**Background**
Owners of private pools want the floor, walls and waterline cleaned without standing over the job. We sell to owners of tiled and polyester pools up to 12 × 6 m and 3 m deep. They need a corded robotic pool cleaner that drives itself, scrubs, and filters the water as it goes. One adult puts it in, lifts it out and empties it.

**Goals**
- Travel at 10 m/min or more, and climb walls to the waterline.
- Draw at least 14 m³/h through the filter.
- Keep back sand of 0.15 mm, and hold 3.7 litres of wet debris (40 N).
- Empty from above, without tools or turning the machine over.
- Steer without help from the user.

**Constraints**
- Volume: 20,000 a year.
- Supply: our poolside control box, 30 V DC, 150 W, 5 A at most, with an 18 m floating cable, 9 mm thick, with three cores (plus, minus, data).
- Mass: 12 kg dry at most, without cable.
- Storage: 500 × 500 mm on the floor, 550 mm high with any handle up.
- Lifting: 210 N by hand, as it leaves the pool still full of water.
- Sealing: IP68 at 3 m.
- Environment: chlorinated water to 35 °C, and full sun on the poolside.
- Safety: the child finger probes, 8.6 mm across and 5.6 × 44 mm, must not touch moving blades through the water outlet.
- Cost: €230 ex works, without control box and cable.

We are a pool-equipment maker with an assembly hall and a test tank. Our suppliers cover machining, sheet metal, casting, plastics and rubber, extrusion, foam and textiles, springs, motors and electronics.

---

**What the water and the wall ask for**

On a wall nothing presses the machine on except its own water jet. At 16 m³/h (0.0044 m³/s) through a 71 mm throat the water leaves at 1.1 m/s, and its reaction is 5 N. The machine must therefore weigh very little under water. I aim for 3.5 N, which needs a friction of 3.5 / 5 = 0.7 on the wall.

The other cases are 0.1 bar of suction inside the hull with a full filter, 210 N on the handle, and a jammed drive, for which I take 3.8 N m at the first gear.

**A hull that floods**

A dry hull round the filter would have to hold out 0.3 bar at 3 m, or 0.03 × 286 × 192 = 1,650 N on its floor alone. Thicker walls and long seals would eat into the 12 kg and the price. So the hull floods, and only a small block with motors and board stays dry. Closed-cell floats in handle, rollers and left shoulder trim the rest. The shoulder floats sit on the left only, because gearmotor and gears are there.

**The pump stands up through the filter**

Three layouts are possible:
- Filter above the pump. The basket's floor would rise from 100 mm to above the impeller's top at 197 mm, and the handle's top from 475 to over 570 mm. The limit is 550.
- Pump beside the filter. With the jet some 100 mm off centre, one axle gets only 5 × 57 / 315 = 0.9 N on a wall.
- Pump in the middle, with the basket as a ring round it. The jet is central and the height stays low. The cone costs about a litre of basket, but about 3.6 litres still fit.

I take the third. Water enters a 220 mm slot in the base, climbs a flat duct at the front, enters the basket past a silicone flap, and leaves through 100 µm mesh. A hood closes the chassis round the basket, so the pump draws almost only through it.

The impeller has three blades and a tip clearance of about 1 mm. Its motor gives 0.28 N m at 2,800 rpm, or 82 W. The water takes 0.1 bar × 0.0044 m³/s = 44 W, so the pump must reach 54 % efficiency. Full suction on the impeller's disc is about 37 N, which the motor's ball bearings carry.

A ring among the outlet's vanes stops the 8.6 mm probe. The 5.6 mm one ends about 2 mm short of the blades.

**One drive motor, and a foot that steers**

Two gearmotors, one a track, would steer both ways. With this unit they would draw 3.7 + 2 × 1.1 = 5.9 A with the pump, against 5 A. Two smaller ones would fit the supply, but add a motor, a shaft seal, a gear train and a bridge circuit. The cost aim decides for one.

It drives the left track's upper wheel. The two roller cores carry the drive across to the right track. Steering comes from a weighted foot with an eccentric sole under the right side. It trails while the machine runs forward. In reverse it grips, rolls upright and lifts that side by 5 mm, and the machine turns about it. At first contact the sole touches 16 mm from under the pivot, which is 100 mm up, so it needs a friction of about 0.16, and a little more for drag in the pivot. The turn is always the same way, so the cable has a swivel.

**Gears, tracks and rollers**

The gearmotor turns at 72 rpm. Gears of 18, 24 and 32 teeth bring that to 40 rpm, and 96 mm rollers make it 12.2 m/min. Rated torque at the wheel is 1.9 × 32 / 18 = 3.4 N m, or 70 N at the tread. That is far more than the grip under water, so the surplus is for friction, grit and the rollers' drag.

Jammed at 3.8 N m, the pinion's teeth carry 3.8 / 0.018 = 211 N. At module 2 and 10 mm width that is about 34 MPa in bending. The gears run wet, in acetal, which needs no grease.

Each TPU track runs in a triangle round three 24-tooth wheels. It is moulded 1.3 % short, so there is no tensioner. An arch in the shoulder, 1.3 mm over the tread, keeps its 2.8 mm teeth engaged. The rollers are smooth PVA sponge, 289 mm long, which grips tile and polyester without scratching.

**Keeping the motor block dry**

Two shafts leave the block, each through an 8 × 19 × 7 twin-lip seal. A 3 mm O-ring in a 2.4 mm groove, squeezed by a fifth under twelve screws, seals the joint. No motor screw pierces the wall. The pump motor sits on a pilot and four pegs, and a rubber cushion holds it up. A sheet bracket takes the gearmotor's torque.

The pump motor loses about 111 − 82 = 29 W. Through 2.5 mm of gap filler and a 3.5 mm plastic wall that costs roughly 37 K, so in 35 °C water its case runs near 72 °C.

One board carries the supplies, both motor switches and an accelerometer that finds walls. The cable enters through an M16 sealed connector. A saddle clamps its sleeve between two collars, so a pull never reaches the plug.

**Materials and tools for 20,000 a year**

At this volume injection moulds pay for themselves, and they put bosses, ribs and seats into pieces that would otherwise need assembling. Thermoformed covers have cheaper tools, but no bosses inside.
- Glass-filled polypropylene for chassis, side frames and motor housing: stiff, and it hardly takes up water.
- ASA outside, for the sun.
- Acetal for wheels, gears and bushes.
- ABS for basket and duct, which are glued and welded.
- Stainless 316 for screws, pins and springs in the water.

Flat rubber and mesh are die-cut. Roller cores are sawn pipe.

Suction lifts the chassis floor with about 286 × 192 mm × 0.01 N/mm² = 550 N. Two ribs 30 mm high cross it, and the front one also backs the duct's foot.

**Lifting it and emptying it**

A hinged handle floats upright in the water and folds off the lid on land. It passes 210 N through two pivots, 105 N each, into the shell and its four posts. Drain flaps in the floor let the water out.

One push on a catch frees the filter handle, which unlocks the lid. Lid and basket come up together, and two hooks then release the basket.

**Order of assembly, and what comes off again**

The motor block is closed and air-tested first, then screwed into the chassis. Side frames go on from outside, rollers in from below, then gear plates, bushes, wheels and tracks. Duct, cable, hood, trims and shell follow, then shoulders with their track covers, base plate and handle. The filter goes in last.

For a new track, two shoulder screws and two base screws free the covers of one side. Its two hub caps then come off with a screw each.

**Check against the brief**

- Speed: 12.2 m/min with 30 V at the motor. The cable's 36 m of 1 mm² copper takes about 36 × 0.0175 × 4.8 = 3 V, which leaves 11 m/min at best, against 10. The gearmotor's loaded speed at 27 V has to be confirmed, or its ratio changed.
- Walls and waterline: to be tested. Both the 3.5 N and the friction of 0.7 are uncertain, and trapped air makes the machine lighter still. At 27 V the jet falls to about 5 × 0.9² = 4 N, which needs 0.86, so the floats may have to grow.
- Flow: to be tested; estimate 16 m³/h, but about 14.4 at 27 V, against 14. The impeller must be matched to that voltage.
- Debris: 3.7 litres met only with the room under the lid; level with the rim it is about 3.6. The buyer must say whether that room counts; if not, the rim must rise by 2 to 3 mm. The basket's two 6 × 2 mm bars, which carry the 40 N, are still to be calculated. Sand: met, 100 µm mesh for 150 µm grains.
- Emptying from above without tools: met.
- Steering: to be tested, above all on walls. It turns one way only.
- Supply: 4.8 A with the drive motor at its limit, met. With both motors at their current limits it is 3.8 + 1.1 + 0.01 = 4.91 A, met only if the limits are true within 0.09 A together; their tolerances aren't worked out yet. The controller holds the pump to 3.8 A for this, since 3.9 A would make it 5.01 A.
- Cable: met. From halfway along the long side, the far bottom corner is 8.5 m away and 3 m down, which takes 11.5 of the 18 m. From a corner it takes 16.4 m, which leaves only 1.6 m between water and box, where about 3.5 m is usual, so the instructions must put the box halfway.
- Mass: met, about 9.5 kg of 12.
- Size: met, 426 × 411 mm of 500 × 500, and about 475 mm high of 550.
- Lifting 210 N: about 10 MPa in the handle's bar; to be proved by a pull test.
- IP68: to be tested.
- Sun and chlorine: to be tested. The wet springs are of hard-drawn 316 wire, as 301 and 304 would rust before the other 316 parts. This wire is weaker, but strong enough. The filter handle's spring, wound by 115° at most, is bent to 180,000 × 0.5 × 2.01 / 197 = 920 MPa and the basket catches' to 700 MPa, where 70 % of the wire's strength is about 1,080. The release catch's sees 670 MPa in shear, where half the strength is about 800.
- Finger probes: met as drawn. The 5.6 mm one reaches down to 239.6 − 44 = 195.6 mm, 1.8 mm above the blades; the tolerances between vanes and blades must add up to less.
- Cost: not costed; suppliers' prices must be summed against the €230 before release. The single drive motor, the passive foot and the tracks without tensioners serve it.

Other weak spots: the pinion's fork sees an estimated 39 MPa at the 2.4 N m current limit. At 3.8 N m that becomes 62 MPa, close to acetal's yield, so the current limit must work. The duct's broad back may bulge when the filter is blocked; how far must be calculated, and ribs added if it comes near the basket.

design.py (build123d, millimetres) builds the pieces and their assembly, and ends with product, the parts list, where each made piece names the folder of its shop programs. Its other words: bodies: what moves as one, the first standing still; joins: how the copies of a body hold; joints: a tree, each at 0 in the pose drawn; after: joints that move first; holds_by: the pair that keeps a setting, or hand, or load; stops: copies that meet at the end of a range; couples: gears, screws, belts and cables; rolls: how it runs on the floor; springs: their two ends; cables: drawn only; order: each copy with the way it comes from, and how far; show: about six seconds of the product at work; comes_out: pulls right out; along: threaded on before the wire is fixed; beside: lies by the product; in_place: wound, tied or threaded where it sits; limbs: a latch, tab or flap that bends as part of its piece; carries: the load of its use; yearly: how many are made in a year; spec: the ratings, loads, sizes and flows of such a product; aside: pushed off its place meanwhile; drives: what moves each axis; tools: tool points with their payload. Part 1 of 4:

FILE: design.py
"""Corded, tracked pool cleaner with two foam rollers, a top-loading filter basket and a float handle.

x runs across, along the rollers; the front is at -y. Hull pieces are drawn about the middle of the
floor, side pieces for the right-hand side, and round pieces about their own z axis.
An outline is a list of corners (u, v) or (u, v, radius); mirrored() completes a right half.
A moulded skin is its form less the same form set in by the wall.
"""
import math
from functools import cache

from build123d import *


# ---------------------------------------------------------------- sizes
WALL, THIN_WALL = 3.0, 2.2
DRAFT, FINE_DRAFT = 1.0, 0.6  # walls; ribs, bores and seats
BOSS_D, PILOT_D, CLEAR_D = 8.4, 3.2, 4.4  # for 3.9 mm thread-forming screws
SMALL_BOSS_D, SMALL_PILOT_D, SMALL_CLEAR_D = 6.0, 2.4, 3.3  # for 2.9 mm ones
POST_D, POST_BORE, POST_END, POST_PIN = 14.6, 9.8, 2.5, (4.2, 6.0)  # hollow posts, and the locating pins on their ends
POST_PLAY = 1.4  # added to the pins' sockets where they mustn't locate: along the shoulder's slot, and across those of the track cover

# Tracks: each runs round three 24-tooth wheels, a whole number of teeth apart
TRACK_PITCH = 11.25
WHEEL_TEETH, BASE_TEETH, SLOPE_TEETH = 24, 28, 17
TRACK_TEETH = WHEEL_TEETH + BASE_TEETH + 2 * SLOPE_TEETH
AXLE_Y, AXLE_Z = BASE_TEETH * TRACK_PITCH / 2, 48.0
SLOPE = math.acos(BASE_TEETH / 2 / SLOPE_TEETH)
UPPER_Z = AXLE_Z + AXLE_Y * math.tan(SLOPE)
TRACK_X, TRACK_W, TRACK_LIP = 165.0, 36.0, 3.0
TRACK_IN_R, TRACK_TOOTH_R, TRACK_LIP_R, GROOVE_R = 40.7, 37.9, 36.8, 45.6  # as fitted
TRACK_STRETCH = 2.0  # moulded so much smaller all round: 1.3 % short, for 65 N of tension
TRACK_CROWN = [(0, 43.0), (3.5, 46.5), (12, AXLE_Z)]  # in from each edge, radius
TREAD_GROOVE, TREAD_LUG, TREAD_FLANK = [(7.2, -1), (4.2, 14), (0, 33, 1.0)], [(5.0, -5), (0, 31, 2.1)], 35.0
TRACK_TOOTH, WHEEL_TOOTH = (4.6, 3.2), (5.4, 4.6)  # width at root and at tip
WHEEL_ROOT_R, WHEEL_BORE_R, WHEEL_FACE_R, WHEEL_TEETH_W, WHEEL_W = 37.5, 35.3, 36.5, 32.0, 34.5
KEY = [(1.9, 5.7, 0.8), (1.7, 9.5, 0.8), (-1.7, 9.5, 0.8), (-1.9, 5.7, 0.8), (-6.7, 3.9, 6)]  # one of three
SPOKE = [(9.0, 35.2, 3), (-9.0, 35.2, 3), (-10.8, 20, 20), (-13.0, 7.5, 10), (-22.7, -0.6, 20)]
SPOKE_WINDOW, HUB_CAP_T, HUB_DOME_D = (7.0, 21.0, 28.0), 4.0, 23.0
CAP_RING, CAP_RING_Z = (36.3, 38.3), 1.8
ROLLER_D, ROLLER_L = 2 * AXLE_Z, 289.0
CORE_D, CORE_WALL, CORE_L, SLEEVE_STRETCH, CORE_FLOAT = 50.0, 3.0, 284.0, 2.0, (43.5, 248.0)
PLUG_L, CORE_PIN_D, CORE_PIN_IN = 18.0, 5.0, 10.0
JOURNAL_D, BUSH_D, BUSH_EAR = 20.0, 25.0, 21.5

# Side frames, and the gear train on the left one
FRAME_X, FRAME_RIM_X, FRAME_R = 147.0, 160.0, 39.0
FRAME_HEAD = (110.0, 197.0)  # half width and top of the plate behind the shoulder
FRAME_SCREWS, FRAME_PLAY = [(y * s, z) for y, z in ((56, 124), (86, 36)) for s in (1, -1)], (0.2, 0.2, 0.7, 0.7)  # the upper bosses are its dowels
COVER_POSTS, COVER_POST_X = [(y * s, z) for y, z in ((92, 108), (70, 69)) for s in (1, -1)], 195.0
SHOULDER_POSTS, SHOULDER_POST_X = [(76 * s, 188) for s in (1, -1)], 187.0
FRAME_BRACE = (44.1, [(FRAME_X, 68), (159, 68), (174, 105), (174, 160), (159, 172), (FRAME_X, 172)])  # y, outline
MODULE, PINION_TEETH, IDLER_TEETH, GEAR_TEETH, BACKLASH = 2.0, 18, 24, 32, 0.3
GEAR_X, GEAR_W = 151.0, 10.0
IDLER_Z = UPPER_Z - MODULE * (GEAR_TEETH + IDLER_TEETH) / 2
PINION_Z = IDLER_Z - MODULE * (IDLER_TEETH + PINION_TEETH) / 2
PLATE_X, PLATE_SCREWS = 161.5, [(-24, 38), (-33, 82), (33, 82)]
STEM_D, STEM_BORE, STEM_RIB, STEM_END_X, SPIGOT_D, IDLER_PIN = 23.0, 15.6, 1.8, 130.5, 12.0, (8.0, 24.0)
CROSS_PIN, FORK_SLOT = (3.0, 22.0), [(1.65, 0), (1.58, 6, 1.5)]  # ISO 8752; half width and depth of the pinion's slot for it
AXLE_D, AXLE_SEAT_X, AXLE_END_X, AXLE_WASHER = 20.0, 160.5, 195.3, (4.3, 25.0, 1.25)  # the upper wheel's post
FOOT_LIFT, FOOT_ECCENTRIC, FOOT_WINDOW = 5.0, 28.0, (-53.0, 72.0)  # the pivot foot hangs on the right frame's idler pin
SOLE_R, SOLE_TURN = IDLER_Z + FOOT_LIFT - FOOT_ECCENTRIC, -17.0
FOOT_TRAIL = math.degrees(math.acos(1 - FOOT_LIFT / FOOT_ECCENTRIC))
FOOT_RANGE = (-FOOT_TRAIL, 6.0)  # between two bosses of the frame
FOOT_LEG = [(8.5, 7.5, 7), (-7.5, 7.5, 7), (-20.8, -69, 3), (-44, -74, 4)]  # upright, from its pivot
FOOT_WEB, FOOT_WEIGHT, FOOT_WEIGHT_AT = 3.0, (16.0, 7.0), (-7, -76)
WEIGHT_SEAT_L = FOOT_WEIGHT[1] + 0.3  # from the foot's shoulder to its barbs
SOLE, SOLE_WALL, FOOT_W = (29.0, 13.0), 3.5, GEAR_W  # the cap's half length and height
PIVOT_PIN = dict(thread=5, pitch=0.8, thread_l=19, d=10, length=16.3, head_d=14, head_l=5, socket=4)

# Shell and lid: one crown, with two kinds of end
TOP_Z, CROWN_ACROSS, CROWN_ALONG = 250.0, 1800.0, 850.0
SHELL_Z = 131.0
DECK_Z = SHELL_Z + WALL
HULL_SECTION = [(155.5, 90), (152.5, 238.5, 4), (141, 244.6, 8), (0, 254.9, CROWN_ACROSS)]
SHELL_END = (380, [(196, 100), (192.5, 163, 250), (187.5, 194, 250), (182.5, 226, 5), (140, 262)])  # plan radius, profile
LID_END = (480, [(186, 100), (183, 201, 30), (178.5, 210.5, 60), (149, 262)])
SHELL_CORNER = (120, [(175, 127), (130, 188)], 5.0)  # the corner facets: height, line, lean in degrees
LID_EDGE = [(0, 209.5), (55, 209.5, 5), (73, 200.5, 5), (109, 200.5, 10), (131, 229, 12), (132, 290)]
LID_BED = [(109.5, 199, 11), (132.2, 228, 12), (133.2, 290)]
LID_SINK = WALL + 0.3
SHELL_OPENING = [(33, -153, 3), (34, -134, 2), (125, -134, 22), (125, 134, 22), (34, 134, 2), (33, 153, 3)]
SHELL_SCREWS, SHELL_SEAT_Z = [(x, y) for x in (-100, 100) for y in (-149, 149)], 214.0
TRIM_EDGE, TRIM_FLANK = (102, 158, 9), 33.0  # top corner; lean of its ends in degrees
TRIM_RECESS, TRIM_SINK = [(116, 116), (96, 151.5, 5)], 2.6
TRIM_SCREWS, TRIM_TAB_Y, TRIM_TAB_Z = [(x, -173) for x in (-50, 50)], 185.9, 143.0
CABLE_D, CABLE_X, CABLE_Z = 9.0, 129.0, DECK_Z + 7  # the cable leaves over the rear deck
RELIEF_Y, RELIEF_COLLAR, RELIEF_TAIL_D = (133.0, 172.0, 204.0), 3.0, 11.0  # inner end, root and tip of the bend sleeve
CLIP_Y, CLIP_Z, CLIP_W, CLIP_REACH = 151.0, 143.0, 9.4, 12.0
CLIP_SCREWS = [(CABLE_X + s * CLIP_REACH, CLIP_Y) for s in (1, -1)]
SWIVEL_D, SWIVEL_L, SWIVEL_AT = 30.0, 65.0, (-10, 240)  # each half

# Shoulders and track covers
SHOULDER_Z = 141.0
SHOULDER_ROOT = [(148, SHOULDER_Z - 0.7, 6), (145.5, 185, 200), (138, 218.5, 14), (0, 232, 1700)]
SHOULDER_FACE = [(143, SHOULDER_Z + 0.9, 6), (138, 184, 200), (128.5, 213.5, 11), (0, 227, 2000)]
SHOULDER_X, SHOULDER_LEAN = 212.5, 6.0  # outer face at its foot, and its lean in degrees
SHOULDER_PANEL, PANEL_SINK, PANEL_FLAT = [(133, 149.5, 4), (128, 183, 150), (120.5, 203.5, 8), (0, 209.5, 2000)], 7.0, 56.0
BODY_FLOAT, BODY_FLOAT_X = [(62, 208, 5), (120, 204, 8), (135, 150, 5), (106, 150, 5), (62, 180, 5)], (160.5, 196.5)
SHOULDER_SCREWS, TAB_W, TAB_Z = [(119, y) for y in (-44, 44)], 13.0, (220.2, 222.6)  # tabs under the lid
SHOULDER_VENT = (30.0, 52.0)  # the shell's slots for the tabs, from y to y
GUARD_GAP, GUARD_T, GUARD_X = 1.3, 2.6, 172.0  # over the track's tread; its teeth are 2.8 deep
COVER_SCREWS, COVER_LUG_X = [(y, 151) for y in (-52, 52)], 195.0  # they join cover and shoulder
TONGUE_Z = (17.7, 19.7)  # the cover's tongues, under the base plate's screws
COVER_X, COVER_Z = 213.0, 13.5
COVER_FACE = [(100, -10), (202, -10), (COVER_X, 46, 150), (COVER_X, 131), (COVER_X - 1.4, 133), (COVER_X - 1.4, 170), (100, 170)]
MUDGUARD = [(312, -2), (79, 174.5)]  # over 2 mm clear of the fitted track
COVER_EDGE = [(134, COVER_Z, 1.5), (119.5, 30, 30), (116.5, 67, 38), (140, 87, 34), (159, 88, 2), (178, 112), (150, SHOULDER_Z - 0.6)]
SCOOP_RIM = [(136, 6, 3), (190, 40, 3), (180, 92, 3), (83, 101, 11), (95, 48, 70)]
SCOOP_FLOOR, SCOOP_X = [(137, 17, 2), (185, 42, 2), (176, 86, 2), (112, 81, 10), (113, 46, 50)], 206.0
SILL, SILL_SINK = [(126, 0), (77, 42.5, 6)], 1.5

# Float handle, in its own plane: x across, y along the arms from the pivot, z through its thickness
PIVOT_Z, HANDLE_LEAN, HANDLE_WALL = 252.0, 12.5, 2.6
HANDLE_ROWS = [  # outer edge x, y; inner edge x, y; half thickness at the rim and at the inner edge; blend
    (195, -24, 172, -24, 16, 13, 0), (200, 20, 173, 20, 16, 13, 20), (203.5, 85, 170.5, 85, 19, 14, 10),
    (209.5, 146, 158.5, 135, 45, 28, 20), (203, 210, 152.5, 169, 52, 38, 28), (107, 217.5, 101, 174, 50, 35, 5),
    (59, 219, 62, 191, 16, 14, 5), (0, 219.5, 0, 192, 16, 14, 0)]
HANDLE_RIM, HANDLE_STEP, HANDLE_DRAFT = 10.0, 1.2, 1.5
HANDLE_FOOT = [(-15.6, 12.5, 17), (70, 72), (260, 72)]  # y, z
HANDLE_HUB_R, HANDLE_HUB_X = 14.2, 161.5
FOOT_SCREWS, BACK_SCREWS = [(184, 15)], [(186, 66), (42, 206)]  # those at the back
CAP_ROWS = [(133, 1.5), (151, 15), (170, 27), (205, 31), (236, 33), (262, 31), (328, 26), (344, 17)]  # run along the rim, half width
CAP_T, CAP_LUGS, FLOAT_RUN = 2.6, (185, 296), (150, 326)  # lugs and float
KNUCKLE_Y, KNUCKLE_X, KNUCKLE_Z, KNUCKLE_BACK_X, KNUCKLE_FACE_X = 25.0, 134.8, 224.0, 152.6, 161.0
KNUCKLE_EAR = [(135.6, 11, 246), (139.5, 12.6, 254.5), (145, 13.7, 262), (KNUCKLE_BACK_X, 14.3, 266.3)]  # x, half width, top
KNUCKLE_WALL, KNUCKLE_SCREWS = 2.6, [(143.5, y) for y in (-18.5, 18.5)]
KNUCKLE_NUT_X = KNUCKLE_BACK_X - 1.2 * KNUCKLE_WALL
HANDLE_VENTS, HANDLE_DRAIN = (356, 420), (181.0, 193.0, 2.5)  # runs along the rim; from x to x and half height at the feet
HANDLE_RANGE = (HANDLE_LEAN - 90.5, HANDLE_LEAN + 90.5)  # folded onto the shoulders, to the rear and to the front

# Lid
WINDOW = [(0, -129, 700), (97, -114, 7), (105.5, 0, 3)]
WINDOW_T, WINDOW_LEDGE = 2.5, 5.0
SHIELD = [(29, -111, 5), (57.5, -60, 130), (58, 58, 57)]
SHIELD_RISE, SHIELD_SEAT_Z, SHIELD_SCREWS = 5.5, 238.0, [(-24, -58), (24, -58), (0, -93)]
BADGE = [(14, -96, 8), (21, -66, 5)]
THROAT_R, THROAT_Z, FUNNEL_R = 35.5, 240.5, 50.0
VENTS = [(s * y, length) for y, length in ((140, 12), (146, 16), (152, 12)) for s in (1, -1)]
SHIELD_VENT_D, SHIELD_VENT_R, SHIELD_VENT_PAIRS = 1.6, 53.3, 8
LID_BLEND = 12.0
BAIL_Y, BAIL_Z, BAIL_X, BAIL_SWING = -8.0, 235.0, (109.5, 120.0), 90.0  # the filter handle's axis and legs
BAIL_BAR, BAIL_ARC, BAIL_HUB_D, CHANNEL_Z, WELL_Z = (13.0, 44.0), (63.0, 83.0), 12.0, 238.0, 227.0
LOCK_X, LOCK_D, LOCK_FLATS, LOCK_KEY_L = (124.5, 128.5), 8.0, 5.6, 3.5
RELEASE_X, RELEASE_Y, RELEASE_TRAVEL, RELEASE_SCREWS = 28.0, 118.0, 6.0, [(x, 101) for x in (-17, 17)]
RELEASE_SPRING = dict(wire=0.6, outer=6.0, active_coils=10, free_length=28.0, fitted_length=19.5)
RELEASE_SEAT_Y, RELEASE_SPRING_Z = BAIL_ARC[1] + 1 + THIN_WALL, CHANNEL_Z + RELEASE_SPRING["outer"] / 2 + 0.05
SKIRT, SKIRT_Z, SKIRT_T = [(106, -124.5, 14), (106, 124.5, 14)], 220.5, 2.2
LIP_Z, LIP_T, LIP_FLARE, LID_SEAL_WALL = (215.4, 219.0), 1.1, 40.0, 1.6  # the lid seal; its flare in degrees
CATCH_Y, CATCH_Z, CATCH_W, CATCH_SWING, CATCH_PIN = 146.0, 223.0, 24.0, 25.0, (3.0, 50.0)
CATCH_ARMS, CATCH_TOP, CATCH_BAR = (-8.0, 6.0), 3.6, -1.0  # from the pivot: its two stop arms, and the edge of the basket's bar
CATCH_HOOK = [(-4.1, -22, 0.8), (-2, -22, 0.8), (-2, -16.6, 3), (2, -10.8, 0.5), (2, -9.72), (-1.5, -9.72, 0.4), (-1.5, -3.6, 1), (3.6, -3.6, 3), (3.6, 1.2),
              (CATCH_ARMS[1], 1.2), (CATCH_ARMS[1], CATCH_TOP), (CATCH_ARMS[0], CATCH_TOP), (CATCH_ARMS[0], 1.2), (-4.1, 1.2, 1)]
CATCH_LUGS_X, CATCH_STOP_X, CATCH_PIN_X, CATCH_WASHER = (-13.5, 19.6), 10.3, -22.2, (3.2, 12.0, 1.0)
CATCH_SCREWS, CATCH_SEAT_Z = [(x, CATCH_Y - 5) for x in (-18.8, 25)], CATCH_Z - CATCH_PIN[0] / 2
BAIL_SPRING = dict(wire=1.0, radius=7.0, wrap=1615.5, pitch=1.15, legs=(18.0, 18.0), free=-115.0)
CATCH_SPRING = dict(wire=0.6, radius=2.6, wrap=2227.0, pitch=0.7, legs=(13.3, 15.0), free=-50.0)
BAIL_SPRING_TURN, CATCH_SPRING_TURN = -1.6, 127.3

# Filter basket, its hood and the inlet
BASKET_Z, BASKET_TOP, BASKET_WALL, BASKET_DRAFT = 100.0, 216.3, 2.0, 5.0
BASKET_PLAN, BASKET_RIM = [(106, -126, 14), (106, 126, 14)], 6.0
BASKET_STEP, SHELF_Z = (-72.0, -79.0), 181.0  # the front wall at the floor and under the shelf
FILTER_LIFT = 160.0
CONE_R, CONE_TOP, CONE_RIBS, CONE_SEAL = (60.5, 41.8), 232.0, 8, (73.4, 81.6, 5.0)  # the seal's bore, outside and height
CONE_FOOT_Z, CONE_FOOT_T, CONE_SHUT_OFF = 110.0, 1.6, (1.65, 0.15)  # the band behind the foot of its mesh; how deep its ribs are widest
HOOD_X, HOOD_Y, HOOD_Z = FRAME_X - 0.1, (141.2, 131.0), BASKET_TOP - WALL  # y at its foot and at its top
HOOD_LEAN = (HOOD_Y[0] - HOOD_Y[1]) / (HOOD_Z - DECK_Z)
HOOD_LIP = (145.7, 139.05, 4.0)  # the chassis' lip inside its foot: x, y and height
MESH_T, MESH_LAP, MESH_Z, SIDE_MESH_Y = 0.5, 4.0, (108.0, 158.0, 208.0), 17.0
INLET_W, INLET_Y, INLET_L = 220.0, -70.0, 20.0
DUCT_LINE = [(INLET_Y + 1, -10), (INLET_Y - 1, 32, 120), (-98, 112, 160), (-106, 250)]
DUCT_OUTLINE, DUCT_WALL = [(INLET_W / 2 + 2.5, 10), (INLET_W / 2 + 2.5, 45, 150), (92, 150, 150), (92, 200)], 2.5
FLAP_Z, FLAP_PEGS, FLAP_SWING = SHELF_Z + 10, [(x, -116.6) for x in (-66, -22, 22, 66)], 60.0
DUCT_SCREWS, DUCT_FOOT_T = [(x, INLET_Y - 3) for x in (-117.8, 117.8)], 4.5
SHELF_SLOT, COLLAR, COLLAR_T = (89.5, -111.5, -90.0), (97.0, -119.0, -83.0), 6.0  # half width, from y, to y
COLLAR_Z = SHELF_Z - 0.7 * COLLAR_T

FLOOR_Z, BASE_Z = 20.0, 10.0
CHASSIS_SECTION = [(99, FLOOR_Z, 8), (101, 89.6, 57), (140, 102.2, 4), (141, 150)]
GUARD_RIBS_X, GUARD_RIB = (-85, 0, 85), [(139, 132), (139, 114), (153, 112, 12), (166, 101.5, 4), (168, 132)]
FLOOR_RIB_X, FLOOR_RIB_Y, FLOOR_RIB_H, FLOOR_RIB_R = 139.0, (55.1, 57.9), 30.0, 1.0  # half length; from y, to y; height; root radius
BASE_RIB_Y, BASE_VENTS_X, BASE_VENT = 32.0, (-107, 0, 107), (8.0, 3.0)  # the notches in the base plate's ribs: width and depth
BASE_SCREW_X, BASE_SCREW_Y = 133.0, 86.0
BASE_SCREWS = [(s * BASE_SCREW_X, t * BASE_SCREW_Y) for s in (-1, 1) for t in (-1, 1)]
HOOD_SCREWS = [(x, y) for x in GUARD_RIBS_X[::2] for y in (-149, 149)]
BASE_SEAT_Z = TONGUE_Z[0] - 2.4
DRAINS_X, DRAIN, DRAIN_PEG_Y, DRAIN_T = (-60, 60), (48.0, 72.0, 86.0), 63.0, 1.5  # width, from y, to y
CHECK_T, PEG_D, PEG_HOLE = 1.0, 3.4, 3.0

# Motor block and pump
BLOCK_PLAN, BLOCK_WALL = [(-121, -42, 10), (130, -42, 10), (130, 42, 10), (-121, 42, 10)], 3.5
PAN_Z, SPLIT_Z, ROOF_Z, TOWER_Z, TOWER_D, FLANGE_T = FLOOR_Z + WALL, 35.0, 90.0, 142.0, 76.0, 4.0
SIDE_SCREWS, END_SCREWS = [(x, y) for x in (-98, -33, 35, 104) for y in (-49, 49)], [(x, y) for x in (-128, 137) for y in (-22, 22)]
BLOCK_SCREWS, MOUNT_SCREWS = SIDE_SCREWS + END_SCREWS, [(0, -49), (0, 49)]
PAN_INSET, PAN_RIB_Z, FENCES_X, FENCE = 2.0, 32.0, (-65, 70), (30.0, 3.2, 5.5)  # the chassis' fences round the pan: length, thickness, height
O_RING_CORD, O_RING_GROOVE = 3.0, (3.9, 2.4)
SHAFT_D, SEAL_D, SEAL_L, SEAL_BOSS_X = 8.0, 19.0, 7.0, -128.0  # 8 x 19 x 7 twin-lip seals
PUMP_MOTOR, PUMP_PCD, PUMP_FACE_Z, PUMP_PILOT_D = (63.0, 100.0), 44.0, TOWER_Z - BLOCK_WALL, 14.0
CUSHION, CUSHION_RING_D = (20.0, 14.0), 48.0  # the rubber under the pump motor, squeezed by 1.5 mm, and the stop round it
GEARMOTOR, GEARMOTOR_PCD, GEARMOTOR_X, CROSS_PIN_X, SHAFT_END_X = (42.0, 78.0), 31.0, -112.0, -134.0, -138.0
BRACKET_T, BRACKET_W, BRACKET_TOP, BRACKET_END_X, BRACKET_SCREWS = 2.0, 66.0, 84.0, -90.0, [(-98, y) for y in (-26.5, 26.5)]
BRACKET_DROP, BRACKET_BORE, BRACKET_HOLE, GEARMOTOR_PILOT = 20.0, 12.2, 3.4, (12.0, 8.5)
SOCKET_X, SOCKET_D, SOCKET_Z, PLUG_TOP, GASKET_T = 112.0, 16.0, (-9.0, 3.0, 13.0), 40.0, 1.5  # z of the socket's foot, flange and top
HEAT_PAD_Z = (92.0, PUMP_FACE_Z - 1.5)
BOARD_AT, BOARD_SIZE, BOARD_T, BOARD_HOLES = (80.0, 0.0, 34.0), (82.0, 66.0), 1.6, [(x, y) for x in (-36, 36) for y in (-28, 28)]
BOARD_R, VH_PITCH, SUPPLY_PLUG, PUMP_PLUG, DRIVE_PLUG = 3.0, 3.96, (SOCKET_X - BOARD_AT[0], 0), (-30, 0), (-20, 26)  # JST VH and XH
IMPELLER_Z, IMPELLER_D, HUB_D, HUB_L, BLADES = 176.0, 68.4, 24.0, 21.0, 3
PUMP_TIP = IMPELLER_Z + HUB_L - 2.5 - PUMP_FACE_Z
BLADE = [(8, 8.5, 15), (21, 19, 15.5), (36, 28, 14)]  # distance out, half chord, rise
COWL_BORE, COWL_WALL, COWL_FOOT_Z, COWL_SCREW_R, COWL_LEGS = [(42, 161), (35.3, 175, 20), (34.75, 224)], 2.5, 103.0, 52.0, (30, 150, 210, 330)
COWL_LAND = 0.7  # taken off the bell's sharp rim
GRILLE_Z, GRILLE_R, VANES = (219.0, 226.0, 240.0), 39.5, 14  # its foot, the seal's shoulder, its top
FINGER_RING = (26.5, 233.0)  # radius and top: an 8.6 mm probe stops on it, and one of 5.6 x 44 ends 2 mm short of the blades


# ---------------------------------------------------------------- sketches and features
SIDE, END = Plane.YZ, Plane.XZ  # sketch planes: (y, z) drawn along +x, and (x, z) drawn along -y


def slope(degrees):
    return math.tan(math.radians(degrees))


def polar(radius, degrees):
    return radius * math.cos(math.radians(degrees)), radius * math.sin(math.radians(degrees))


def mirrored(half):
    """A whole outline from its right half."""
    return [*half, *((-c[0], *c[1:]) for c in reversed(half) if c[0])]


def rectangle(u0, u1, v0, v1, radius=0):
    return [(u0, v0, radius), (u1, v0, radius), (u1, v1, radius), (u0, v1, radius)]


def swung(corners, degrees):
    """Corners turned about the origin."""
    c, s = polar(1, degrees)
    return [(u * c - v * s, u * s + v * c, *rest) for u, v, *rest in corners]


def repeated(corners, count, phase=0):
    """An outline of count like sectors."""
    return [c for k in range(count) for c in swung(corners, phase + 360 * k / count)]


def sketch(corners, plane=Plane.XY, inset=0.0):
    """The face inside an outline, set in by inset; a radius that doesn't fit is made smaller."""
    points = [Vector(c[0], c[1]) for c in corners]
    count = len(points)
    hand = math.copysign(1, sum(points[k - 1].cross(points[k]).Z for k in range(count)))
    ways = [(points[(k + 1) % count] - points[k]).normalized() for k in range(count)]
    turns = [math.atan2(ways[k - 1].cross(ways[k]).Z, ways[k - 1].dot(ways[k])) for k in range(count)]
    points = [p + Vector(0, 0, hand).cross(ways[k - 1] + ways[k]) * (inset / (1 + math.cos(turns[k]))) for k, p in enumerate(points)]
    radii = [max(c[2] - inset * math.copysign(1, hand * t), 0.3) if len(c) > 2 and c[2] and abs(t) > 1e-4 else 0 for c, t in zip(corners, turns)]
    wanted = [r * math.tan(abs(t) / 2) for r, t in zip(radii, turns)]
    fits = [min(1, 0.99 * (points[(k + 1) % count] - points[k]).length / (wanted[k] + wanted[(k + 1) % count] + 1e-9)) for k in range(count)]
    legs = [w * min(fits[k - 1], fits[k]) for k, w in enumerate(wanted)]
    edges = []
    for k, p in enumerate(points):
        if legs[k]:
            edges.append(Edge.make_tangent_arc(p - ways[k - 1] * legs[k], ways[k - 1], p + ways[k] * legs[k]))
        edges.append(Edge.make_line(p + ways[k] * legs[k], points[(k + 1) % count] - ways[k] * legs[(k + 1) % count]))
    return Face(Wire(edges)).transform_shape(plane.reverse_transform)


def prism(corners, start, end, draft=0.0, plane=Plane.XY, inset=0.0):
    """An outline drawn from start to end along the plane's normal; it narrows toward end by draft."""
    with BuildPart() as body:
        if draft:
            loft([sketch(corners, plane.offset(start), inset), sketch(corners, plane.offset(end), inset + abs(end - start) * slope(draft))], ruled=True)
        else:
            extrude(sketch(corners, plane.offset(start), inset), end - start, dir=plane.z_dir)
    return body.part.solid()


def rod(d, start, end, draft=0.0, at=(0, 0), plane=Plane.XY):
    """A cylinder, d across at start, that narrows toward end by draft."""
    length = abs(end - start)
    base = Plane(plane.from_local_coords((*at[:2], start)), plane.x_dir, plane.z_dir * math.copysign(1, end - start))
    return Solid.make_cone(d / 2, d / 2 - length * slope(draft), length, base) if draft else Solid.make_cylinder(d / 2, length, base)


def block(x0, x1, y0, y1, z0, z1):
    return prism(rectangle(x0, x1, y0, y1), z0, z1)


def turned(profile):
    """A profile (r, z) turned about z."""
    with BuildPart() as body:
        revolve(sketch(profile, END), Axis.Z)
    return body.part.solid()


def overlap(a, b):
    with BuildPart() as both:
        add(a)
        add(b, mode=Mode.INTERSECT)
    return both.part


def half_turn(body):
    return body.rotate(Axis.Z, 180)


def paired(*bodies):
    """Each body and its mirror image on the left."""
    return [*bodies, *(body.mirror(SIDE) for body in bodies)]


def around(body, count, phase=0):
    return [body.rotate(Axis.Z, phase + 360 * k / count) for k in range(count)]


# Features of the piece that is being built
def pad(*sizes, **more):
    add(prism(*sizes, **more))


def pocket(*sizes, **more):
    add(prism(*sizes, **more), mode=Mode.SUBTRACT)


def cut(*bodies):
    add(list(bodies), mode=Mode.SUBTRACT)


def trim_to(body):
    add(body, mode=Mode.INTERSECT)


def bosses(places, d, start, end, draft=DRAFT, plane=Plane.XY):
    add([rod(d, start, end, draft, at, plane) for at in places])


def holes(places, d, start, end, draft=0.0, plane=Plane.XY):
    cut(*(rod(d, start, end, draft, at, plane) for at in places))


CENTRE = [(0, 0)]


# ---------------------------------------------------------------- shell, trims, shoulders and track covers
@cache
def crown(inset=0.0):
    """The doubly curved top with its chamfered flanks, longer than the body."""
    axis = Axis((0, 0, TOP_Z - CROWN_ALONG), (1, 0, 0))
    with BuildPart() as form:
        revolve(sketch(mirrored(HULL_SECTION), END, inset).rotate(axis, -20), axis, 40)
    return form.part


@cache
def hull(inset=0.0, lid=False):
    """The crown between two bowed ends."""
    radius, profile = LID_END if lid else SHELL_END
    centre = profile[0][0] - radius
    axis = Axis((0, centre, 0), (0, 0, 1))
    with BuildPart() as end:
        revolve(sketch([(centre + 50, 100), *profile, (centre + 50, 262)], SIDE, inset).rotate(axis, -80), axis, 160)
        add(block(-170, 170, -200, 0, 100 + inset, 262 - inset))
    height, (a, b), lean = SHELL_CORNER
    with BuildPart() as form:
        add(crown(inset))
        trim_to(end.part)
        trim_to(half_turn(end.part))
        if not lid:
            corner = prism([(a[0] + 20, a[1] - 27), (b[0] - 20, b[1] + 27), (240, 240)], height - 15, 256, -lean, inset=15 * slope(lean) - inset)
            cut(corner, half_turn(corner), corner.mirror(SIDE), corner.mirror(END))
    return form.part


@cache
def shell_form(inset=0.0):
    """The shell's surface, with the bed for the lid and the seats of knuckles and screws."""
    seat = prism(rectangle(KNUCKLE_X - 0.3, 175, -KNUCKLE_Y, KNUCKLE_Y, 2), KNUCKLE_Z - inset, 260, -FINE_DRAFT, inset=-inset)
    with BuildPart() as form:
        add(hull(inset))
        cut(prism(mirrored(LID_BED), -220, 220, plane=END, inset=-inset) - hull(LID_SINK + inset, lid=True))
        cut(seat, half_turn(seat))
        holes(SHELL_SCREWS, 9 + 2 * inset, SHELL_SEAT_Z + WALL - inset, 250, -DRAFT)
    return form.part


def trim_edge(bottom):
    x, z, radius = TRIM_EDGE
    return mirrored([(x + (z - bottom) * slope(TRIM_FLANK), bottom), (x, z, radius)])


def cable_arch(grow=0.0, bottom=DECK_Z):
    """The section of the cable's sleeve where it lies on the deck."""
    half = CABLE_Z - DECK_Z + grow
    return [(CABLE_X + u, *rest) for u, *rest in mirrored([(half + 0.2, bottom), (half - 0.1, CABLE_Z + half, half - 0.1)])]


def shell_notches():
    """Open at the bottom: for the side frames, the end trims and the cable."""
    y, z = FRAME_HEAD
    side = prism(mirrored([(y + 4, 110), (y + 1, z + 1, 8)]), 140, 240, plane=SIDE)
    end = prism(trim_edge(110), 150, 280, plane=END)
    return [side, half_turn(side), end, half_turn(end), prism(cable_arch(0.4, SHELL_Z - 1), -150, -200, plane=END)]


def shell_slots():
    """In the right flank, behind the shoulder: its tabs pass, and its air escapes."""
    near, far = SHOULDER_VENT
    return [prism(rectangle(s * near, s * far, TAB_Z[0] - 0.7, TAB_Z[1] + 0.7, 0.6), 146, 160, -DRAFT, SIDE) for s in (1, -1)]


def make_shell():
    with BuildPart() as shell:
        add(shell_form())
        cut(shell_form(WALL))
        cut(block(-200, 200, -220, 220, 80, SHELL_Z))
        cut(*shell_notches(), *paired(*shell_slots()))
        pocket(mirrored(SHELL_OPENING), 215, 260)
        # The lock fingers pass the ledge here when the filter handle is up
        cut(block(-LOCK_X[1] - 2.9, LOCK_X[1] + 2.9, BAIL_Y - 5, BAIL_Y + 5, 230, 260))
        holes(SHELL_SCREWS, CLEAR_D, SHELL_SEAT_Z - 1, SHELL_SEAT_Z + 5)
        holes([*KNUCKLE_SCREWS, *swung(KNUCKLE_SCREWS, 180)], CLEAR_D, KNUCKLE_Z - 5, KNUCKLE_Z + 1)
    return shell.part


@cache
def trim_form(inset=0.0):
    with BuildPart() as form:
        add(hull(inset))
        trim_to(block(-135 - inset, 135 + inset, -220, -120 + inset, 110 - inset, 175 + inset))
        cut(prism(mirrored(TRIM_RECESS), 150, 220, -4, END, inset=2.5 - inset) - hull(TRIM_SINK + inset))
    return form.part


def trim_outline():
    return prism(trim_edge(SHELL_Z - 0.3), 230, 150, FINE_DRAFT, END, inset=-0.4)


def make_end_trim():
    with BuildPart() as trim:
        add(trim_form())
        cut(trim_form(WALL))
        trim_to(trim_outline())
        for x, y in TRIM_SCREWS:  # forked tabs
            pad(rectangle(x - 7, x + 7, TRIM_TAB_Z, TRIM_TAB_Z + 2.2), -y - 5, TRIM_TAB_Y, -FINE_DRAFT, END, 0.08)
            pocket(rectangle(x - CLEAR_D / 2, x + CLEAR_D / 2, y - CLEAR_D / 2, y + 10, 2), TRIM_TAB_Z - 1, TRIM_TAB_Z + 4)
    return trim.part


@cache
def shoulder_form(inset=0.0):
    """A leaning, crowned pod; its side panel sinks toward both ends."""
    across, up = polar(1, SHOULDER_LEAN)
    face = Plane((SHOULDER_X + SHOULDER_Z * up / across, 0, 0), (0, 1, 0), (across, 0, up)).offset(-inset)
    bow = mirrored([(170, -30), (170, -PANEL_SINK * (170 - PANEL_FLAT) / (130 - PANEL_FLAT)), (PANEL_FLAT - 6, 0.6, 250)])
    panel = prism(bow, -260, -100, plane=Plane(face.origin, (0, 1, 0), -face.y_dir))
    with BuildPart() as form:
        loft([sketch(mirrored(SHOULDER_ROOT), SIDE.offset(145), inset), sketch(mirrored(SHOULDER_FACE), face, inset)], ruled=True)
        fillet(form.faces().filter_by(face).edges(), 5 - inset)
        cut(prism(mirrored(SHOULDER_PANEL), 1, -PANEL_SINK - 3, 18, face, inset=-inset * 0.7) - panel)
    return form.part


def shoulder_mouth():
    """Where the track passes up into the shoulder."""
    return prism(rectangle(-124, 124, 100, SHOULDER_Z + 8), 140, SHOULDER_X - 5.6, DRAFT, SIDE)


def track_guard():
    """An arch close over the upper wheel, so that the track can't ride out of its teeth."""
    centre, inner, reach = SIDE.shift_origin((0, 0, UPPER_Z)), AXLE_Z + GUARD_GAP, 70
    with BuildPart() as guard:
        bosses(CENTRE, 2 * (inner + GUARD_T), SHOULDER_X - 6, GUARD_X, FINE_DRAFT, centre)
        pad(rectangle(-0.9, 0.9, inner, reach), SHOULDER_X - 6, GUARD_X + 6, FINE_DRAFT, centre)
        holes(CENTRE, 2 * inner, SHOULDER_X - 6, GUARD_X, -FINE_DRAFT, centre)
        trim_to(prism(mirrored([(0, 0), (reach * math.tan(SLOPE), reach)]), SHOULDER_X - 6, GUARD_X, FINE_DRAFT, centre))
    return guard.part


def screw_tab(x, y, levels, root):
    """A tapered tab that runs inward from root, and has its sizes at its screw."""
    with BuildPart() as tab:
        pad(rectangle(y - TAB_W / 2, y + TAB_W / 2, *levels), root, x - 5.5, FINE_DRAFT, SIDE, (x - root) * slope(FINE_DRAFT))
        holes([(x, y)], CLEAR_D, levels[0] - 1, levels[1] + 1)
    return tab.part


def post_slot(width, y, z):
    """An oblong round a post's pin, long toward the other post."""
    half, reach = width / 2, (width + POST_PLAY) / 2
    return rectangle(y - reach, y + reach, z - half, z + half, half - 0.1)


def make_shoulder():
    """A round socket and a slot locate it, with its track cover, on the frame's two upper pins."""
    located, slotted = SHOULDER_POSTS
    seats = [rod(BOSS_D, SHOULDER_POST_X, 215, -DRAFT, located, SIDE), prism(post_slot(BOSS_D, *slotted), SHOULDER_POST_X, 215, -DRAFT, SIDE),
             *(rod(BOSS_D, COVER_LUG_X, 215, -DRAFT, at, SIDE) for at in COVER_SCREWS)]
    floor = SHOULDER_POST_X + 14.5
    with BuildPart() as shoulder:
        add(shoulder_form())
        cut(shoulder_form(WALL))
        cut(crown(-0.2))
        cut(shoulder_mouth())
        add([overlap(body, shoulder_form(WALL / 2)) for body in (*seats, track_guard())])
        # Tabs reach through the shell onto the hood
        add([overlap(screw_tab(x, y, TAB_Z, SHOULDER_POST_X), crown(-0.2) + shoulder_form(0.4)) for x, y in SHOULDER_SCREWS])
        holes([located], CLEAR_D, SHOULDER_POST_X, floor, FINE_DRAFT, SIDE)
        pocket(post_slot(CLEAR_D, *slotted), SHOULDER_POST_X, floor, FINE_DRAFT, SIDE)
        holes(COVER_SCREWS, PILOT_D, COVER_LUG_X, COVER_LUG_X + 12, FINE_DRAFT, SIDE)
    return shoulder.part


def make_body_float():
    """Two lie under the left shoulder, where they bear the gearmotor and its gears."""
    half = (BODY_FLOAT_X[1] - BODY_FLOAT_X[0]) / 2
    with BuildPart() as body:
        pad(BODY_FLOAT, 0, half, 1.5)
        mirror(about=Plane.XY)
        holes(SHOULDER_POSTS[:1], POST_D - 0.9, -half, half)
    return body.part


@cache
def cover_form(inset=0.0):
    """The track cover's surface: a panel between two mudguards, with a scoop at each wheel and a sill."""
    with BuildPart() as scoop:
        loft([sketch(SCOOP_RIM, SIDE.offset(COVER_X + 0.5 - inset), -inset * 0.4), sketch(SCOOP_FLOOR, SIDE.offset(SCOOP_X - inset), -inset * 0.4)], ruled=True)
    face, sill_face = (prism(COVER_FACE, -330, 330, plane=END, inset=inset + sink) for sink in (0, SILL_SINK))
    with BuildPart() as form:
        loft([sketch(mirrored(MUDGUARD), SIDE.offset(x), inset + fall) for x, fall in ((150, 0), (203, 1.4), (216, 4.6))], ruled=True)
        trim_to(face)
        cut(scoop.part, scoop.part.mirror(END))
        cut(prism(mirrored(SILL), 216, 195, 25, SIDE, inset=-2 - inset * 0.6) - sill_face)
    return form.part


def cover_outline():
    return prism(mirrored(COVER_EDGE), 220, TRACK_X - 1, FINE_DRAFT, SIDE)


def cover_lug_room(y, z):
    return prism(rectangle(y - 6.5, y + 6.5, COVER_EDGE[-1][1] + 0.2, z + 7), COVER_LUG_X, 240, -FINE_DRAFT, SIDE)


def cover_lug(y, z):
    """Rises behind the shoulder's lower lip."""
    foot = COVER_EDGE[-1][1] - 2.6
    with BuildPart() as lug:
        pad([(y - 6, foot), (y + 6, foot), (y + 6, z + 6, 5.9), (y - 6, z + 6, 5.9)], COVER_FACE[-2][0], COVER_LUG_X - WALL, FINE_DRAFT, SIDE)
        cut(cover_lug_room(y, z))
        brace = prism([(COVER_LUG_X - WALL, foot + 1), (COVER_LUG_X - WALL, foot - 2), (COVER_X - 2, foot - 18), (COVER_X - 2, foot + 1)], -70, 70, plane=END)
        add([overlap(prism(rectangle(y + step - 0.8, y + step + 0.8, 100, 150), COVER_X - 2, COVER_LUG_X - WALL, FINE_DRAFT, SIDE), brace) for step in (-4.5, 4.5)])
        holes([(y, z)], CLEAR_D, COVER_LUG_X - WALL, COVER_LUG_X, plane=SIDE)
    return lug.part


def cover_tongue(y):
    """Reaches through track and frame under the chassis, where a base screw holds it."""
    rib = [(TRACK_X - 3, FLOOR_Z - 1), (COVER_X, FLOOR_Z - 1), (COVER_X, 32), (TRACK_X - 3, FLOOR_Z + 1)]
    with BuildPart() as tongue:
        add(screw_tab(BASE_SCREW_X, y, TONGUE_Z, COVER_X))
        add(overlap(prism(rectangle(y - 0.6, y + 0.6, FLOOR_Z - 1, 40), TRACK_X - 3, COVER_X, -FINE_DRAFT, SIDE), prism(rib, -120, 120, plane=END)))
        trim_to(cover_form(WALL / 2) + block(0, TRACK_X, -120, 120, 0, 40))
    return tongue.part


def make_track_cover():
    with BuildPart() as cover:
        add(cover_form())
        cut(cover_form(WALL - 0.3))
        trim_to(cover_outline())
        # Its bosses bear on the frame's posts and clear their pins, since the shoulder locates it
        add([overlap(rod(BOSS_D + POST_PLAY, COVER_POST_X, 215, -DRAFT, at, SIDE), cover_form(WALL / 2)) for at in COVER_POSTS])
        holes(COVER_POSTS, CLEAR_D + POST_PLAY, COVER_POST_X, COVER_X - 4, FINE_DRAFT, SIDE)
        add([*(cover_lug(*at) for at in COVER_SCREWS), *(cover_tongue(s * BASE_SCREW_Y) for s in (1, -1))])
    return cover.part


# ---------------------------------------------------------------- float handle
HANDLE_STEPS = [math.dist(a[:2], b[:2]) for a, b in zip(HANDLE_ROWS, HANDLE_ROWS[1:])]


def handle_row(run):
    """The handle's sizes at a distance along its outer edge from the foot, blended at each knee."""
    rates = [[(v - u) / step for u, v in zip(a, b[:6])] for a, b, step in zip(HANDLE_ROWS, HANDLE_ROWS[1:], HANDLE_STEPS)]
    row = [v + rate * run for v, rate in zip(HANDLE_ROWS[0], rates[0])]
    for k in range(1, len(rates)):
        past, blend = run - sum(HANDLE_STEPS[:k]), HANDLE_ROWS[k][6]
        ramp = max(past, 0) if abs(past) >= blend else (past + blend) ** 2 / (4 * blend)
        row = [v + (after - before) * ramp for v, before, after in zip(row, rates[k - 1], rates[k])]
    return row


def handle_station(run):
    """The plane across the handle there (u from the outer edge inward, v through the thickness), its width and
    half thicknesses, and how much a wall grows in that plane at the outer edge, the inner edge and the face."""
    row, before, after = handle_row(run), handle_row(run - 4), handle_row(run + 4)
    across = Vector(row[2] - row[0], row[3] - row[1])
    way = across.normalized()
    edges = [Vector(after[k] - before[k], after[k + 1] - before[k + 1]) for k in (0, 2)]
    slants = [edge.length / abs(edge.cross(way).Z) for edge in edges]
    plane = Plane((row[0], row[1], 0), way, way.cross(Vector(0, 0, 1)))
    return plane, across.length, row[4], row[5], *slants, math.hypot(1, (after[4] - before[4]) / 8)


def stations(first, last, count):
    return [first + (last - first) * k / count for k in range(count + 1)]


def handle_section(run, inset):
    """Half the handle's thickness: a raised rim, and a face that falls to the inner edge."""
    plane, width, rim, inner, slant_out, slant_in, steep = handle_station(run)
    u0, u1, edge, lean = inset * slant_out, width - inset * slant_in, HANDLE_RIM * slant_out, slope(HANDLE_DRAFT)
    top, side = rim - HANDLE_STEP - inset * steep, inner - inset * steep
    band = [(u0 + top * lean, top, 1.5), (edge, top + 0.6)] if inset else [(rim * lean, rim, 4), (edge, rim, 0.6), (edge + 0.7, top)]
    return sketch([(u0 - lean, -1), *band, (u1 - side * 0.1, side, 6.5 - inset), (u1 + 0.1, -1)], plane)


@cache
def handle_form(inset=0.0):
    """A handle shell's surface: straight runs and the blends between them, lofted one by one and sewn."""
    knees = [(sum(HANDLE_STEPS[:k]), HANDLE_ROWS[k][6]) for k in range(1, len(HANDLE_STEPS))]
    breaks = [0, *(run + s * blend for run, blend in knees for s in (-1, 1)), sum(HANDLE_STEPS)]
    skin = [handle_section(0, inset)]
    for k, (first, last) in enumerate(zip(breaks, breaks[1:])):
        sections = [handle_section(run, inset) for run in stations(first, last, 4 if k % 2 else 1)]
        span = Solid.make_loft([section.outer_wire() for section in sections])
        skin += [face for face in span.faces() if all((face.center() - end.center()).length > 0.01 for end in (sections[0], sections[-1]))]
    hub = overlap(rod(2 * (HANDLE_HUB_R - inset), 150, 178 - inset, plane=SIDE), prism(rectangle(HANDLE_HUB_X, 190, -30, 30), -0.9, 20, FINE_DRAFT, inset=inset * 1.3))
    with BuildPart() as form:
        add(Solid(Shell(skin + [face.mirror(SIDE) for face in skin])))
        add(paired(hub))
        trim_to(prism([(HANDLE_FOOT[0][0] - 0.5, -2 * inset), *HANDLE_FOOT, (260, -2 * inset)], -220, 220, plane=SIDE, inset=inset))
    return form.part


def cap_lug(run):
    """A plane on the outer edge, square to it: u inward, v through the thickness."""
    (x0, y0, *_), (x1, y1, *_) = handle_row(run - 1), handle_row(run + 1)
    along = Vector(x1 - x0, y1 - y0).normalized()
    return Plane(((x0 + x1) / 2, (y0 + y1) / 2, 0), (-along.Y, along.X, 0), along)


def handle_drain(grow=0.0):
    x0, x1, half = HANDLE_DRAIN
    return block(x0 - grow, x1 + grow, HANDLE_FOOT[0][0] - (0 if grow else 2), HANDLE_FOOT[0][0] + 5, -1, half + grow)


def handle_shell(heads, pilots, vents=()):
    """Screw heads lie in sunk posts; the other shell's bosses enter their sockets. A web carries half of each pivot's bearing.
    It floods through its feet, and its air leaves at the top of the seam."""
    pin_end = KNUCKLE_FACE_X + PIVOT_PIN["length"] - 0.3
    web = prism(rectangle(pin_end - 2.6, pin_end, -25, 14), -2, 20, -FINE_DRAFT)
    posts = [rod(d, -2, 25, -DRAFT, at) for places, d in ((heads, 12.4), (pilots, BOSS_D)) for at in places]
    notches = [prism(rectangle(-2, 4, -1.5, 1.6), -6.2, 6.2, plane=cap_lug(run)) for run in (*CAP_LUGS, *vents)]
    wells = [rod(d, start, end, draft, at) for at in heads for d, start, end, draft in ((7.8, 4.5, 25, -DRAFT), (CLEAR_D, 1, 5, 0), (BOSS_D + 0.3, -1, 2, 0))]
    with BuildPart() as shell:
        add(handle_form())
        cut(handle_form(HANDLE_WALL) - paired(web, *posts))
        add(paired(*(rod(BOSS_D - 0.1, -1.9, 1, 0, at) for at in pilots)))
        cut(*paired(rod(PIVOT_PIN["d"] + 0.3, 150, pin_end + 1, plane=SIDE), handle_drain(), *notches, *wells,
                    *(rod(PILOT_D, -2, 12, FINE_DRAFT, at) for at in pilots)))
    return shell.part


def make_handle_front():
    return handle_shell(FOOT_SCREWS, BACK_SCREWS)


def make_handle_back():
    return handle_shell(BACK_SCREWS, FOOT_SCREWS, HANDLE_VENTS)

def make_corner_cap():
    sections = []
    for run in stations(CAP_ROWS[0][0], CAP_ROWS[-1][0], 26):
        plane, *_, slant, _, _ = handle_station(run)
        (s0, w0), (s1, w1) = next(pair for pair in zip(CAP_ROWS, CAP_ROWS[1:]) if run <= pair[1][0] + 1e-6)
        half = w0 + (w1 - w0) * (run - s0) / (s1 - s0)
        inner, outer = -0.3 * slant, -(0.3 + CAP_T) * slant
        side = [(inner - half * 0.011, half), (inner - half * 0.011 - 1.1, half), (outer + half * 0.013, half * 0.9)]
        sections.append(sketch([(inner, 0), *side, (outer, 0), *((u, -v) for u, v in reversed(side))], plane))
    with BuildPart() as cap:
        loft(sections)
        for run in CAP_LUGS:  # T-lugs that the two shells trap
            pad(mirrored([(1.5, -1.4), (1.5, HANDLE_WALL + 0.3), (3, HANDLE_WALL + 0.3), (3, HANDLE_WALL + 2.3)]), -6, 6,
                plane=Plane(cap_lug(run).origin, (0, 0, 1), -cap_lug(run).z_dir))
    return cap.part


def make_handle_float():
    sections = []
    for run in stations(*FLOAT_RUN, 18):
        plane, width, rim, inner, slant_out, slant_in, steep = handle_station(run)
        u0, u1, room = (HANDLE_WALL + 2.6) * slant_out, width - (HANDLE_WALL + 0.3) * slant_in, (HANDLE_WALL + 0.3) * steep
        side = [(u0 + rim * 0.03, rim - HANDLE_STEP - room, 3), (u1 - inner * 0.1, inner - room, 4)]
        sections.append(sketch([(u0, 0), *side, (u1, 0), *((u, -v, r) for u, v, r in reversed(side))], plane))
    with BuildPart() as body:
        loft(sections)
    return body.part


@cache
def knuckle_form(inset=0.0):
    """A cap that lies flush in the shell, and the elbow that rises from it to the pivot."""
    rows = [(x + inset * (1 - 2.2 * k / (len(KNUCKLE_EAR) - 1)), half - inset, top - inset * 1.1) for k, (x, half, top) in enumerate(KNUCKLE_EAR)]
    lean = slope(FINE_DRAFT)
    arches = [sketch(mirrored([(half + (top - 232) * 0.03, 232), (half, top, min(half - 0.3, top - 236))]), Plane((x + PIVOT_Z * lean, 0, 0), (0, 1, 0), (1, 0, lean)))
              for x, half, top in rows]
    with BuildPart() as form:
        pad(rectangle(KNUCKLE_X, 165, 0.2 - KNUCKLE_Y, KNUCKLE_Y - 0.2, 2), KNUCKLE_Z - inset, 260, FINE_DRAFT, inset=inset)
        trim_to(crown(inset))
        loft(arches)
    return form.part


def make_knuckle():
    pivot, floor = SIDE.shift_origin((0, 0, PIVOT_Z)), KNUCKLE_BACK_X + 0.3
    seat = rod(PIVOT_PIN["d"] + 1.6, 150, 165, FINE_DRAFT, plane=pivot)
    ribs = [prism(swung(rectangle(-15, 15, -1.1, 1.1), angle), 150, 165, FINE_DRAFT, pivot) for angle in (0, 90)]
    with BuildPart() as knuckle:
        add(knuckle_form())
        bosses([(0, PIVOT_Z)], 2 * HANDLE_HUB_R, KNUCKLE_BACK_X - 1.5, KNUCKLE_FACE_X, DRAFT, SIDE)
        cut(knuckle_form(KNUCKLE_WALL))
        cut(*(rod(2 * (HANDLE_HUB_R - 3), floor, 162, -FINE_DRAFT, plane=pivot) - [seat, *ribs]).solids())  # cored behind the handle
        holes(CENTRE, PIVOT_PIN["thread"] + 0.1, 147, 165, -FINE_DRAFT, pivot)
        add([overlap(rod(BOSS_D - 0.6, KNUCKLE_Z, 250, -FINE_DRAFT, at), crown(1.2)) for at in KNUCKLE_SCREWS])
        holes(KNUCKLE_SCREWS, PILOT_D, KNUCKLE_Z, KNUCKLE_Z + 16, FINE_DRAFT)
    return knuckle.part


def shoulder_pin(thread, pitch, thread_l, d, length, head_d, head_l, socket):
    """A shouldered pin with a hexagon socket; z = 0 is its shoulder."""
    neck, top = thread / 2 - 0.7 * pitch, length + head_l
    with BuildPart() as pin:
        add(turned([(0, -thread_l), (neck, -thread_l), (thread / 2, 0.7 * pitch - thread_l), (thread / 2, -2), (neck, -2), (neck, 0), (d / 2 - 0.3, 0), (d / 2, 0.3),
                    (d / 2, length), (head_d / 2, length), (head_d / 2, top), (0, top)]))
        cut(turned([(0, top), (socket / 2, top), (socket / 2, top - socket - 1), (0, top - socket - 1 - socket / 2 / slope(59))]))
        pocket(repeated([(socket / math.sqrt(3), 0)], 6), top - socket + 1, top)
    return pin.part


def make_pivot_pin():
    return shoulder_pin(**PIVOT_PIN)


# ---------------------------------------------------------------- lid, filter handle and catches
def bail_plan(start, end, gap=0.0, front=BAIL_BAR[0], draft=DRAFT):
    """The filter handle from above: a bar that arches round the outlet."""
    inner, outer = BAIL_ARC
    with BuildPart() as plan:
        add(rod(2 * (outer + gap), start, end, draft))
        trim_to(block(-100, 100, BAIL_BAR[1] - 8, 100, start - 1, end + 1))
        pad(rectangle(-BAIL_X[1] - gap, BAIL_X[1] + gap, front, BAIL_BAR[1] + gap, 1), start, end, draft)
        cut(rod(2 * (inner - gap), start, end, -draft))
    return plan.part


@cache
def lid_form(inset=0.0):
    """The lid's surface, with the window's rebate, the beds of filter handle and release catch, and the wells of the pivots."""
    well = prism(rectangle(BAIL_X[0] - 0.8, BAIL_X[1] + 0.5, BAIL_Y - 11.72, BAIL_BAR[0] + 4, 0.5), WELL_Z - inset, 256, -FINE_DRAFT, inset=-inset)
    with BuildPart() as form:
        add(hull(inset, lid=True))
        if not inset:  # the top runs into each end by a blend
            reach = LID_EDGE[-1][0] + 2
            trim_to(block(-reach, reach, -200, 200, 150, 260))
            fillet([edge for edge in form.edges() if abs(edge.center().X) < reach - 0.5 and abs(edge.center().Y) > 140 and edge.center().Z > 228], LID_BLEND)
        cut(prism(mirrored(WINDOW), 225, 260, inset=-0.2 - inset) - crown(WINDOW_T + 0.1 + inset))
        cut(bail_plan(CHANNEL_Z - inset, 256, 1.1 + inset, BAIL_BAR[0] - 2.2 - inset, -DRAFT))
        pocket(rectangle(-RELEASE_X - 0.3, RELEASE_X + 0.3, 70, RELEASE_Y + RELEASE_TRAVEL + 0.5, 3), CHANNEL_Z - inset, 256, -DRAFT, inset=-inset)
        cut(well, well.mirror(SIDE))
        holes(SHIELD_SCREWS, SMALL_BOSS_D + 0.8 + 2 * inset, SHIELD_SEAT_Z - inset, 256, -DRAFT)
    return form.part


def lid_outline():
    return prism(mirrored(LID_EDGE), -260, 260, plane=END)


def window_pane(inset=0.0):
    """The U of the window round the outlet surround."""
    return prism(mirrored(WINDOW), 225, 260, inset=inset) - prism(mirrored(SHIELD), 225, 260, inset=6 - inset)


def catch_mounts():
    """Under the rear of the lid: two cradles for the catch's pin, ribs at the pin's ends, the catch's stop and two screw bosses."""
    (d, length), top = CATCH_PIN, 245
    inner, outer = CATCH_ARMS
    opened = swung([(inner, CATCH_TOP)], -CATCH_SWING)[0][1]
    steps = [(inner - 1, opened), (CATCH_TOP - 0.6, opened), (CATCH_TOP - 0.4, CATCH_TOP), (outer + 0.4, CATCH_TOP), (outer + 1, 30), (inner - 2, 30)]
    notch = mirrored([(d / 2 + 0.15, -d), (d / 2 + 0.03, d / 2 + 0.03, d / 2)])
    pivot = SIDE.shift_origin((0, CATCH_Y, CATCH_Z))
    with BuildPart() as mounts:
        for x, half in (*((x, 4.5) for x in CATCH_LUGS_X), (CATCH_PIN_X - 1.3, 2.4), (CATCH_PIN_X + length + 1.3, 2.4)):
            pad(rectangle(x - 1, x + 1, CATCH_Y - half, CATCH_Y + half), CATCH_SEAT_Z, top, -FINE_DRAFT)
        pocket(notch, CATCH_PIN_X, CATCH_PIN_X + length, plane=pivot)
        add(overlap(prism(steps, 0, CATCH_W, plane=pivot), prism(rectangle(CATCH_STOP_X - 0.9, CATCH_STOP_X + 0.9, 130, 160), CATCH_Z, top, -FINE_DRAFT)))
        bosses(CATCH_SCREWS, SMALL_BOSS_D, CATCH_SEAT_Z, top, -FINE_DRAFT)
        holes(CATCH_SCREWS, SMALL_PILOT_D, CATCH_SEAT_Z, CATCH_SEAT_Z + 11.5, FINE_DRAFT)
    return mounts.part.solids()


def make_lid():
    spring_end = RELEASE_SEAT_Y + RELEASE_SPRING["fitted_length"]
    guide = RELEASE_SPRING["outer"] / 2 + 0.3
    with BuildPart() as lid:
        add(lid_form())
        cut(lid_form(WALL))
        trim_to(lid_outline())
        cut(window_pane(WINDOW_LEDGE))
        holes(CENTRE, 2 * FUNNEL_R - 3, 230, 260)
        cut(*(prism(rectangle(-length / 2, length / 2, y - 1, y + 1, 0.9), 225, 250) for y, length in VENTS))
        # Underneath, the skirt that carries the seal and the mounts of the basket catches
        skirt = prism(mirrored(SKIRT), SKIRT_Z, 255, -FINE_DRAFT) - prism(mirrored(SKIRT), SKIRT_Z, 255, FINE_DRAFT, inset=SKIRT_T)
        mounts = catch_mounts()
        add(overlap(Compound([skirt, *mounts, *map(half_turn, mounts)]), lid_form(WALL / 2)))
        cut(*(rod(LOCK_D + 0.3, s * (BAIL_X[1] - 1), s * (LOCK_X[0] + 1), 0, (BAIL_Y, BAIL_Z), SIDE) for s in (1, -1)))
        holes(SHIELD_SCREWS, SMALL_CLEAR_D, SHIELD_SEAT_Z - 4, SHIELD_SEAT_Z + 1)
        # The release catch's slots, and the cradle of its spring
        cut(*(prism(rectangle(x - 3.2, x + 3.2, y - 3.05, y + 3.05 + RELEASE_TRAVEL, 3), 230, 240) for x, y in RELEASE_SCREWS))
        pad(mirrored([(guide, spring_end), (guide, spring_end - 11), (guide + 1.6, spring_end - 11), (guide + 1.6, spring_end + 2)]), CHANNEL_Z,
            CHANNEL_Z + 5.4, FINE_DRAFT)
    return lid.part


def make_window():
    with BuildPart() as window:
        add(window_pane())
        trim_to(crown())
        cut(crown(WINDOW_T))
    return window.part


@cache
def shield_form(inset=0.0):
    """The outlet surround's surface: a bevelled shield with a funnel sunk in it."""
    levels = [Plane((0, 0, z), (1, 0, 0), (0, -0.06, 1)) for z in (244, 260)]
    flare = (FUNNEL_R - THROAT_R) / (TOP_Z + SHIELD_RISE - THROAT_Z - 2)
    with BuildPart() as form:
        loft([sketch(mirrored(SHIELD), level, inset + bevel) for level, bevel in zip(levels, (-2.5, 4.5))], ruled=True)
        trim_to(crown(inset - SHIELD_RISE))
        bosses(CENTRE, 2 * FUNNEL_R - 4 + inset, THROAT_Z - inset, TOP_Z, 0)
        cut(turned([(0, 230), (THROAT_R + inset, 230), (THROAT_R + inset, THROAT_Z + 2 - inset * 0.4),
                    (THROAT_R + inset + 20 * flare, THROAT_Z + 22 - inset * 0.4), (0, THROAT_Z + 22)]))
    return form.part
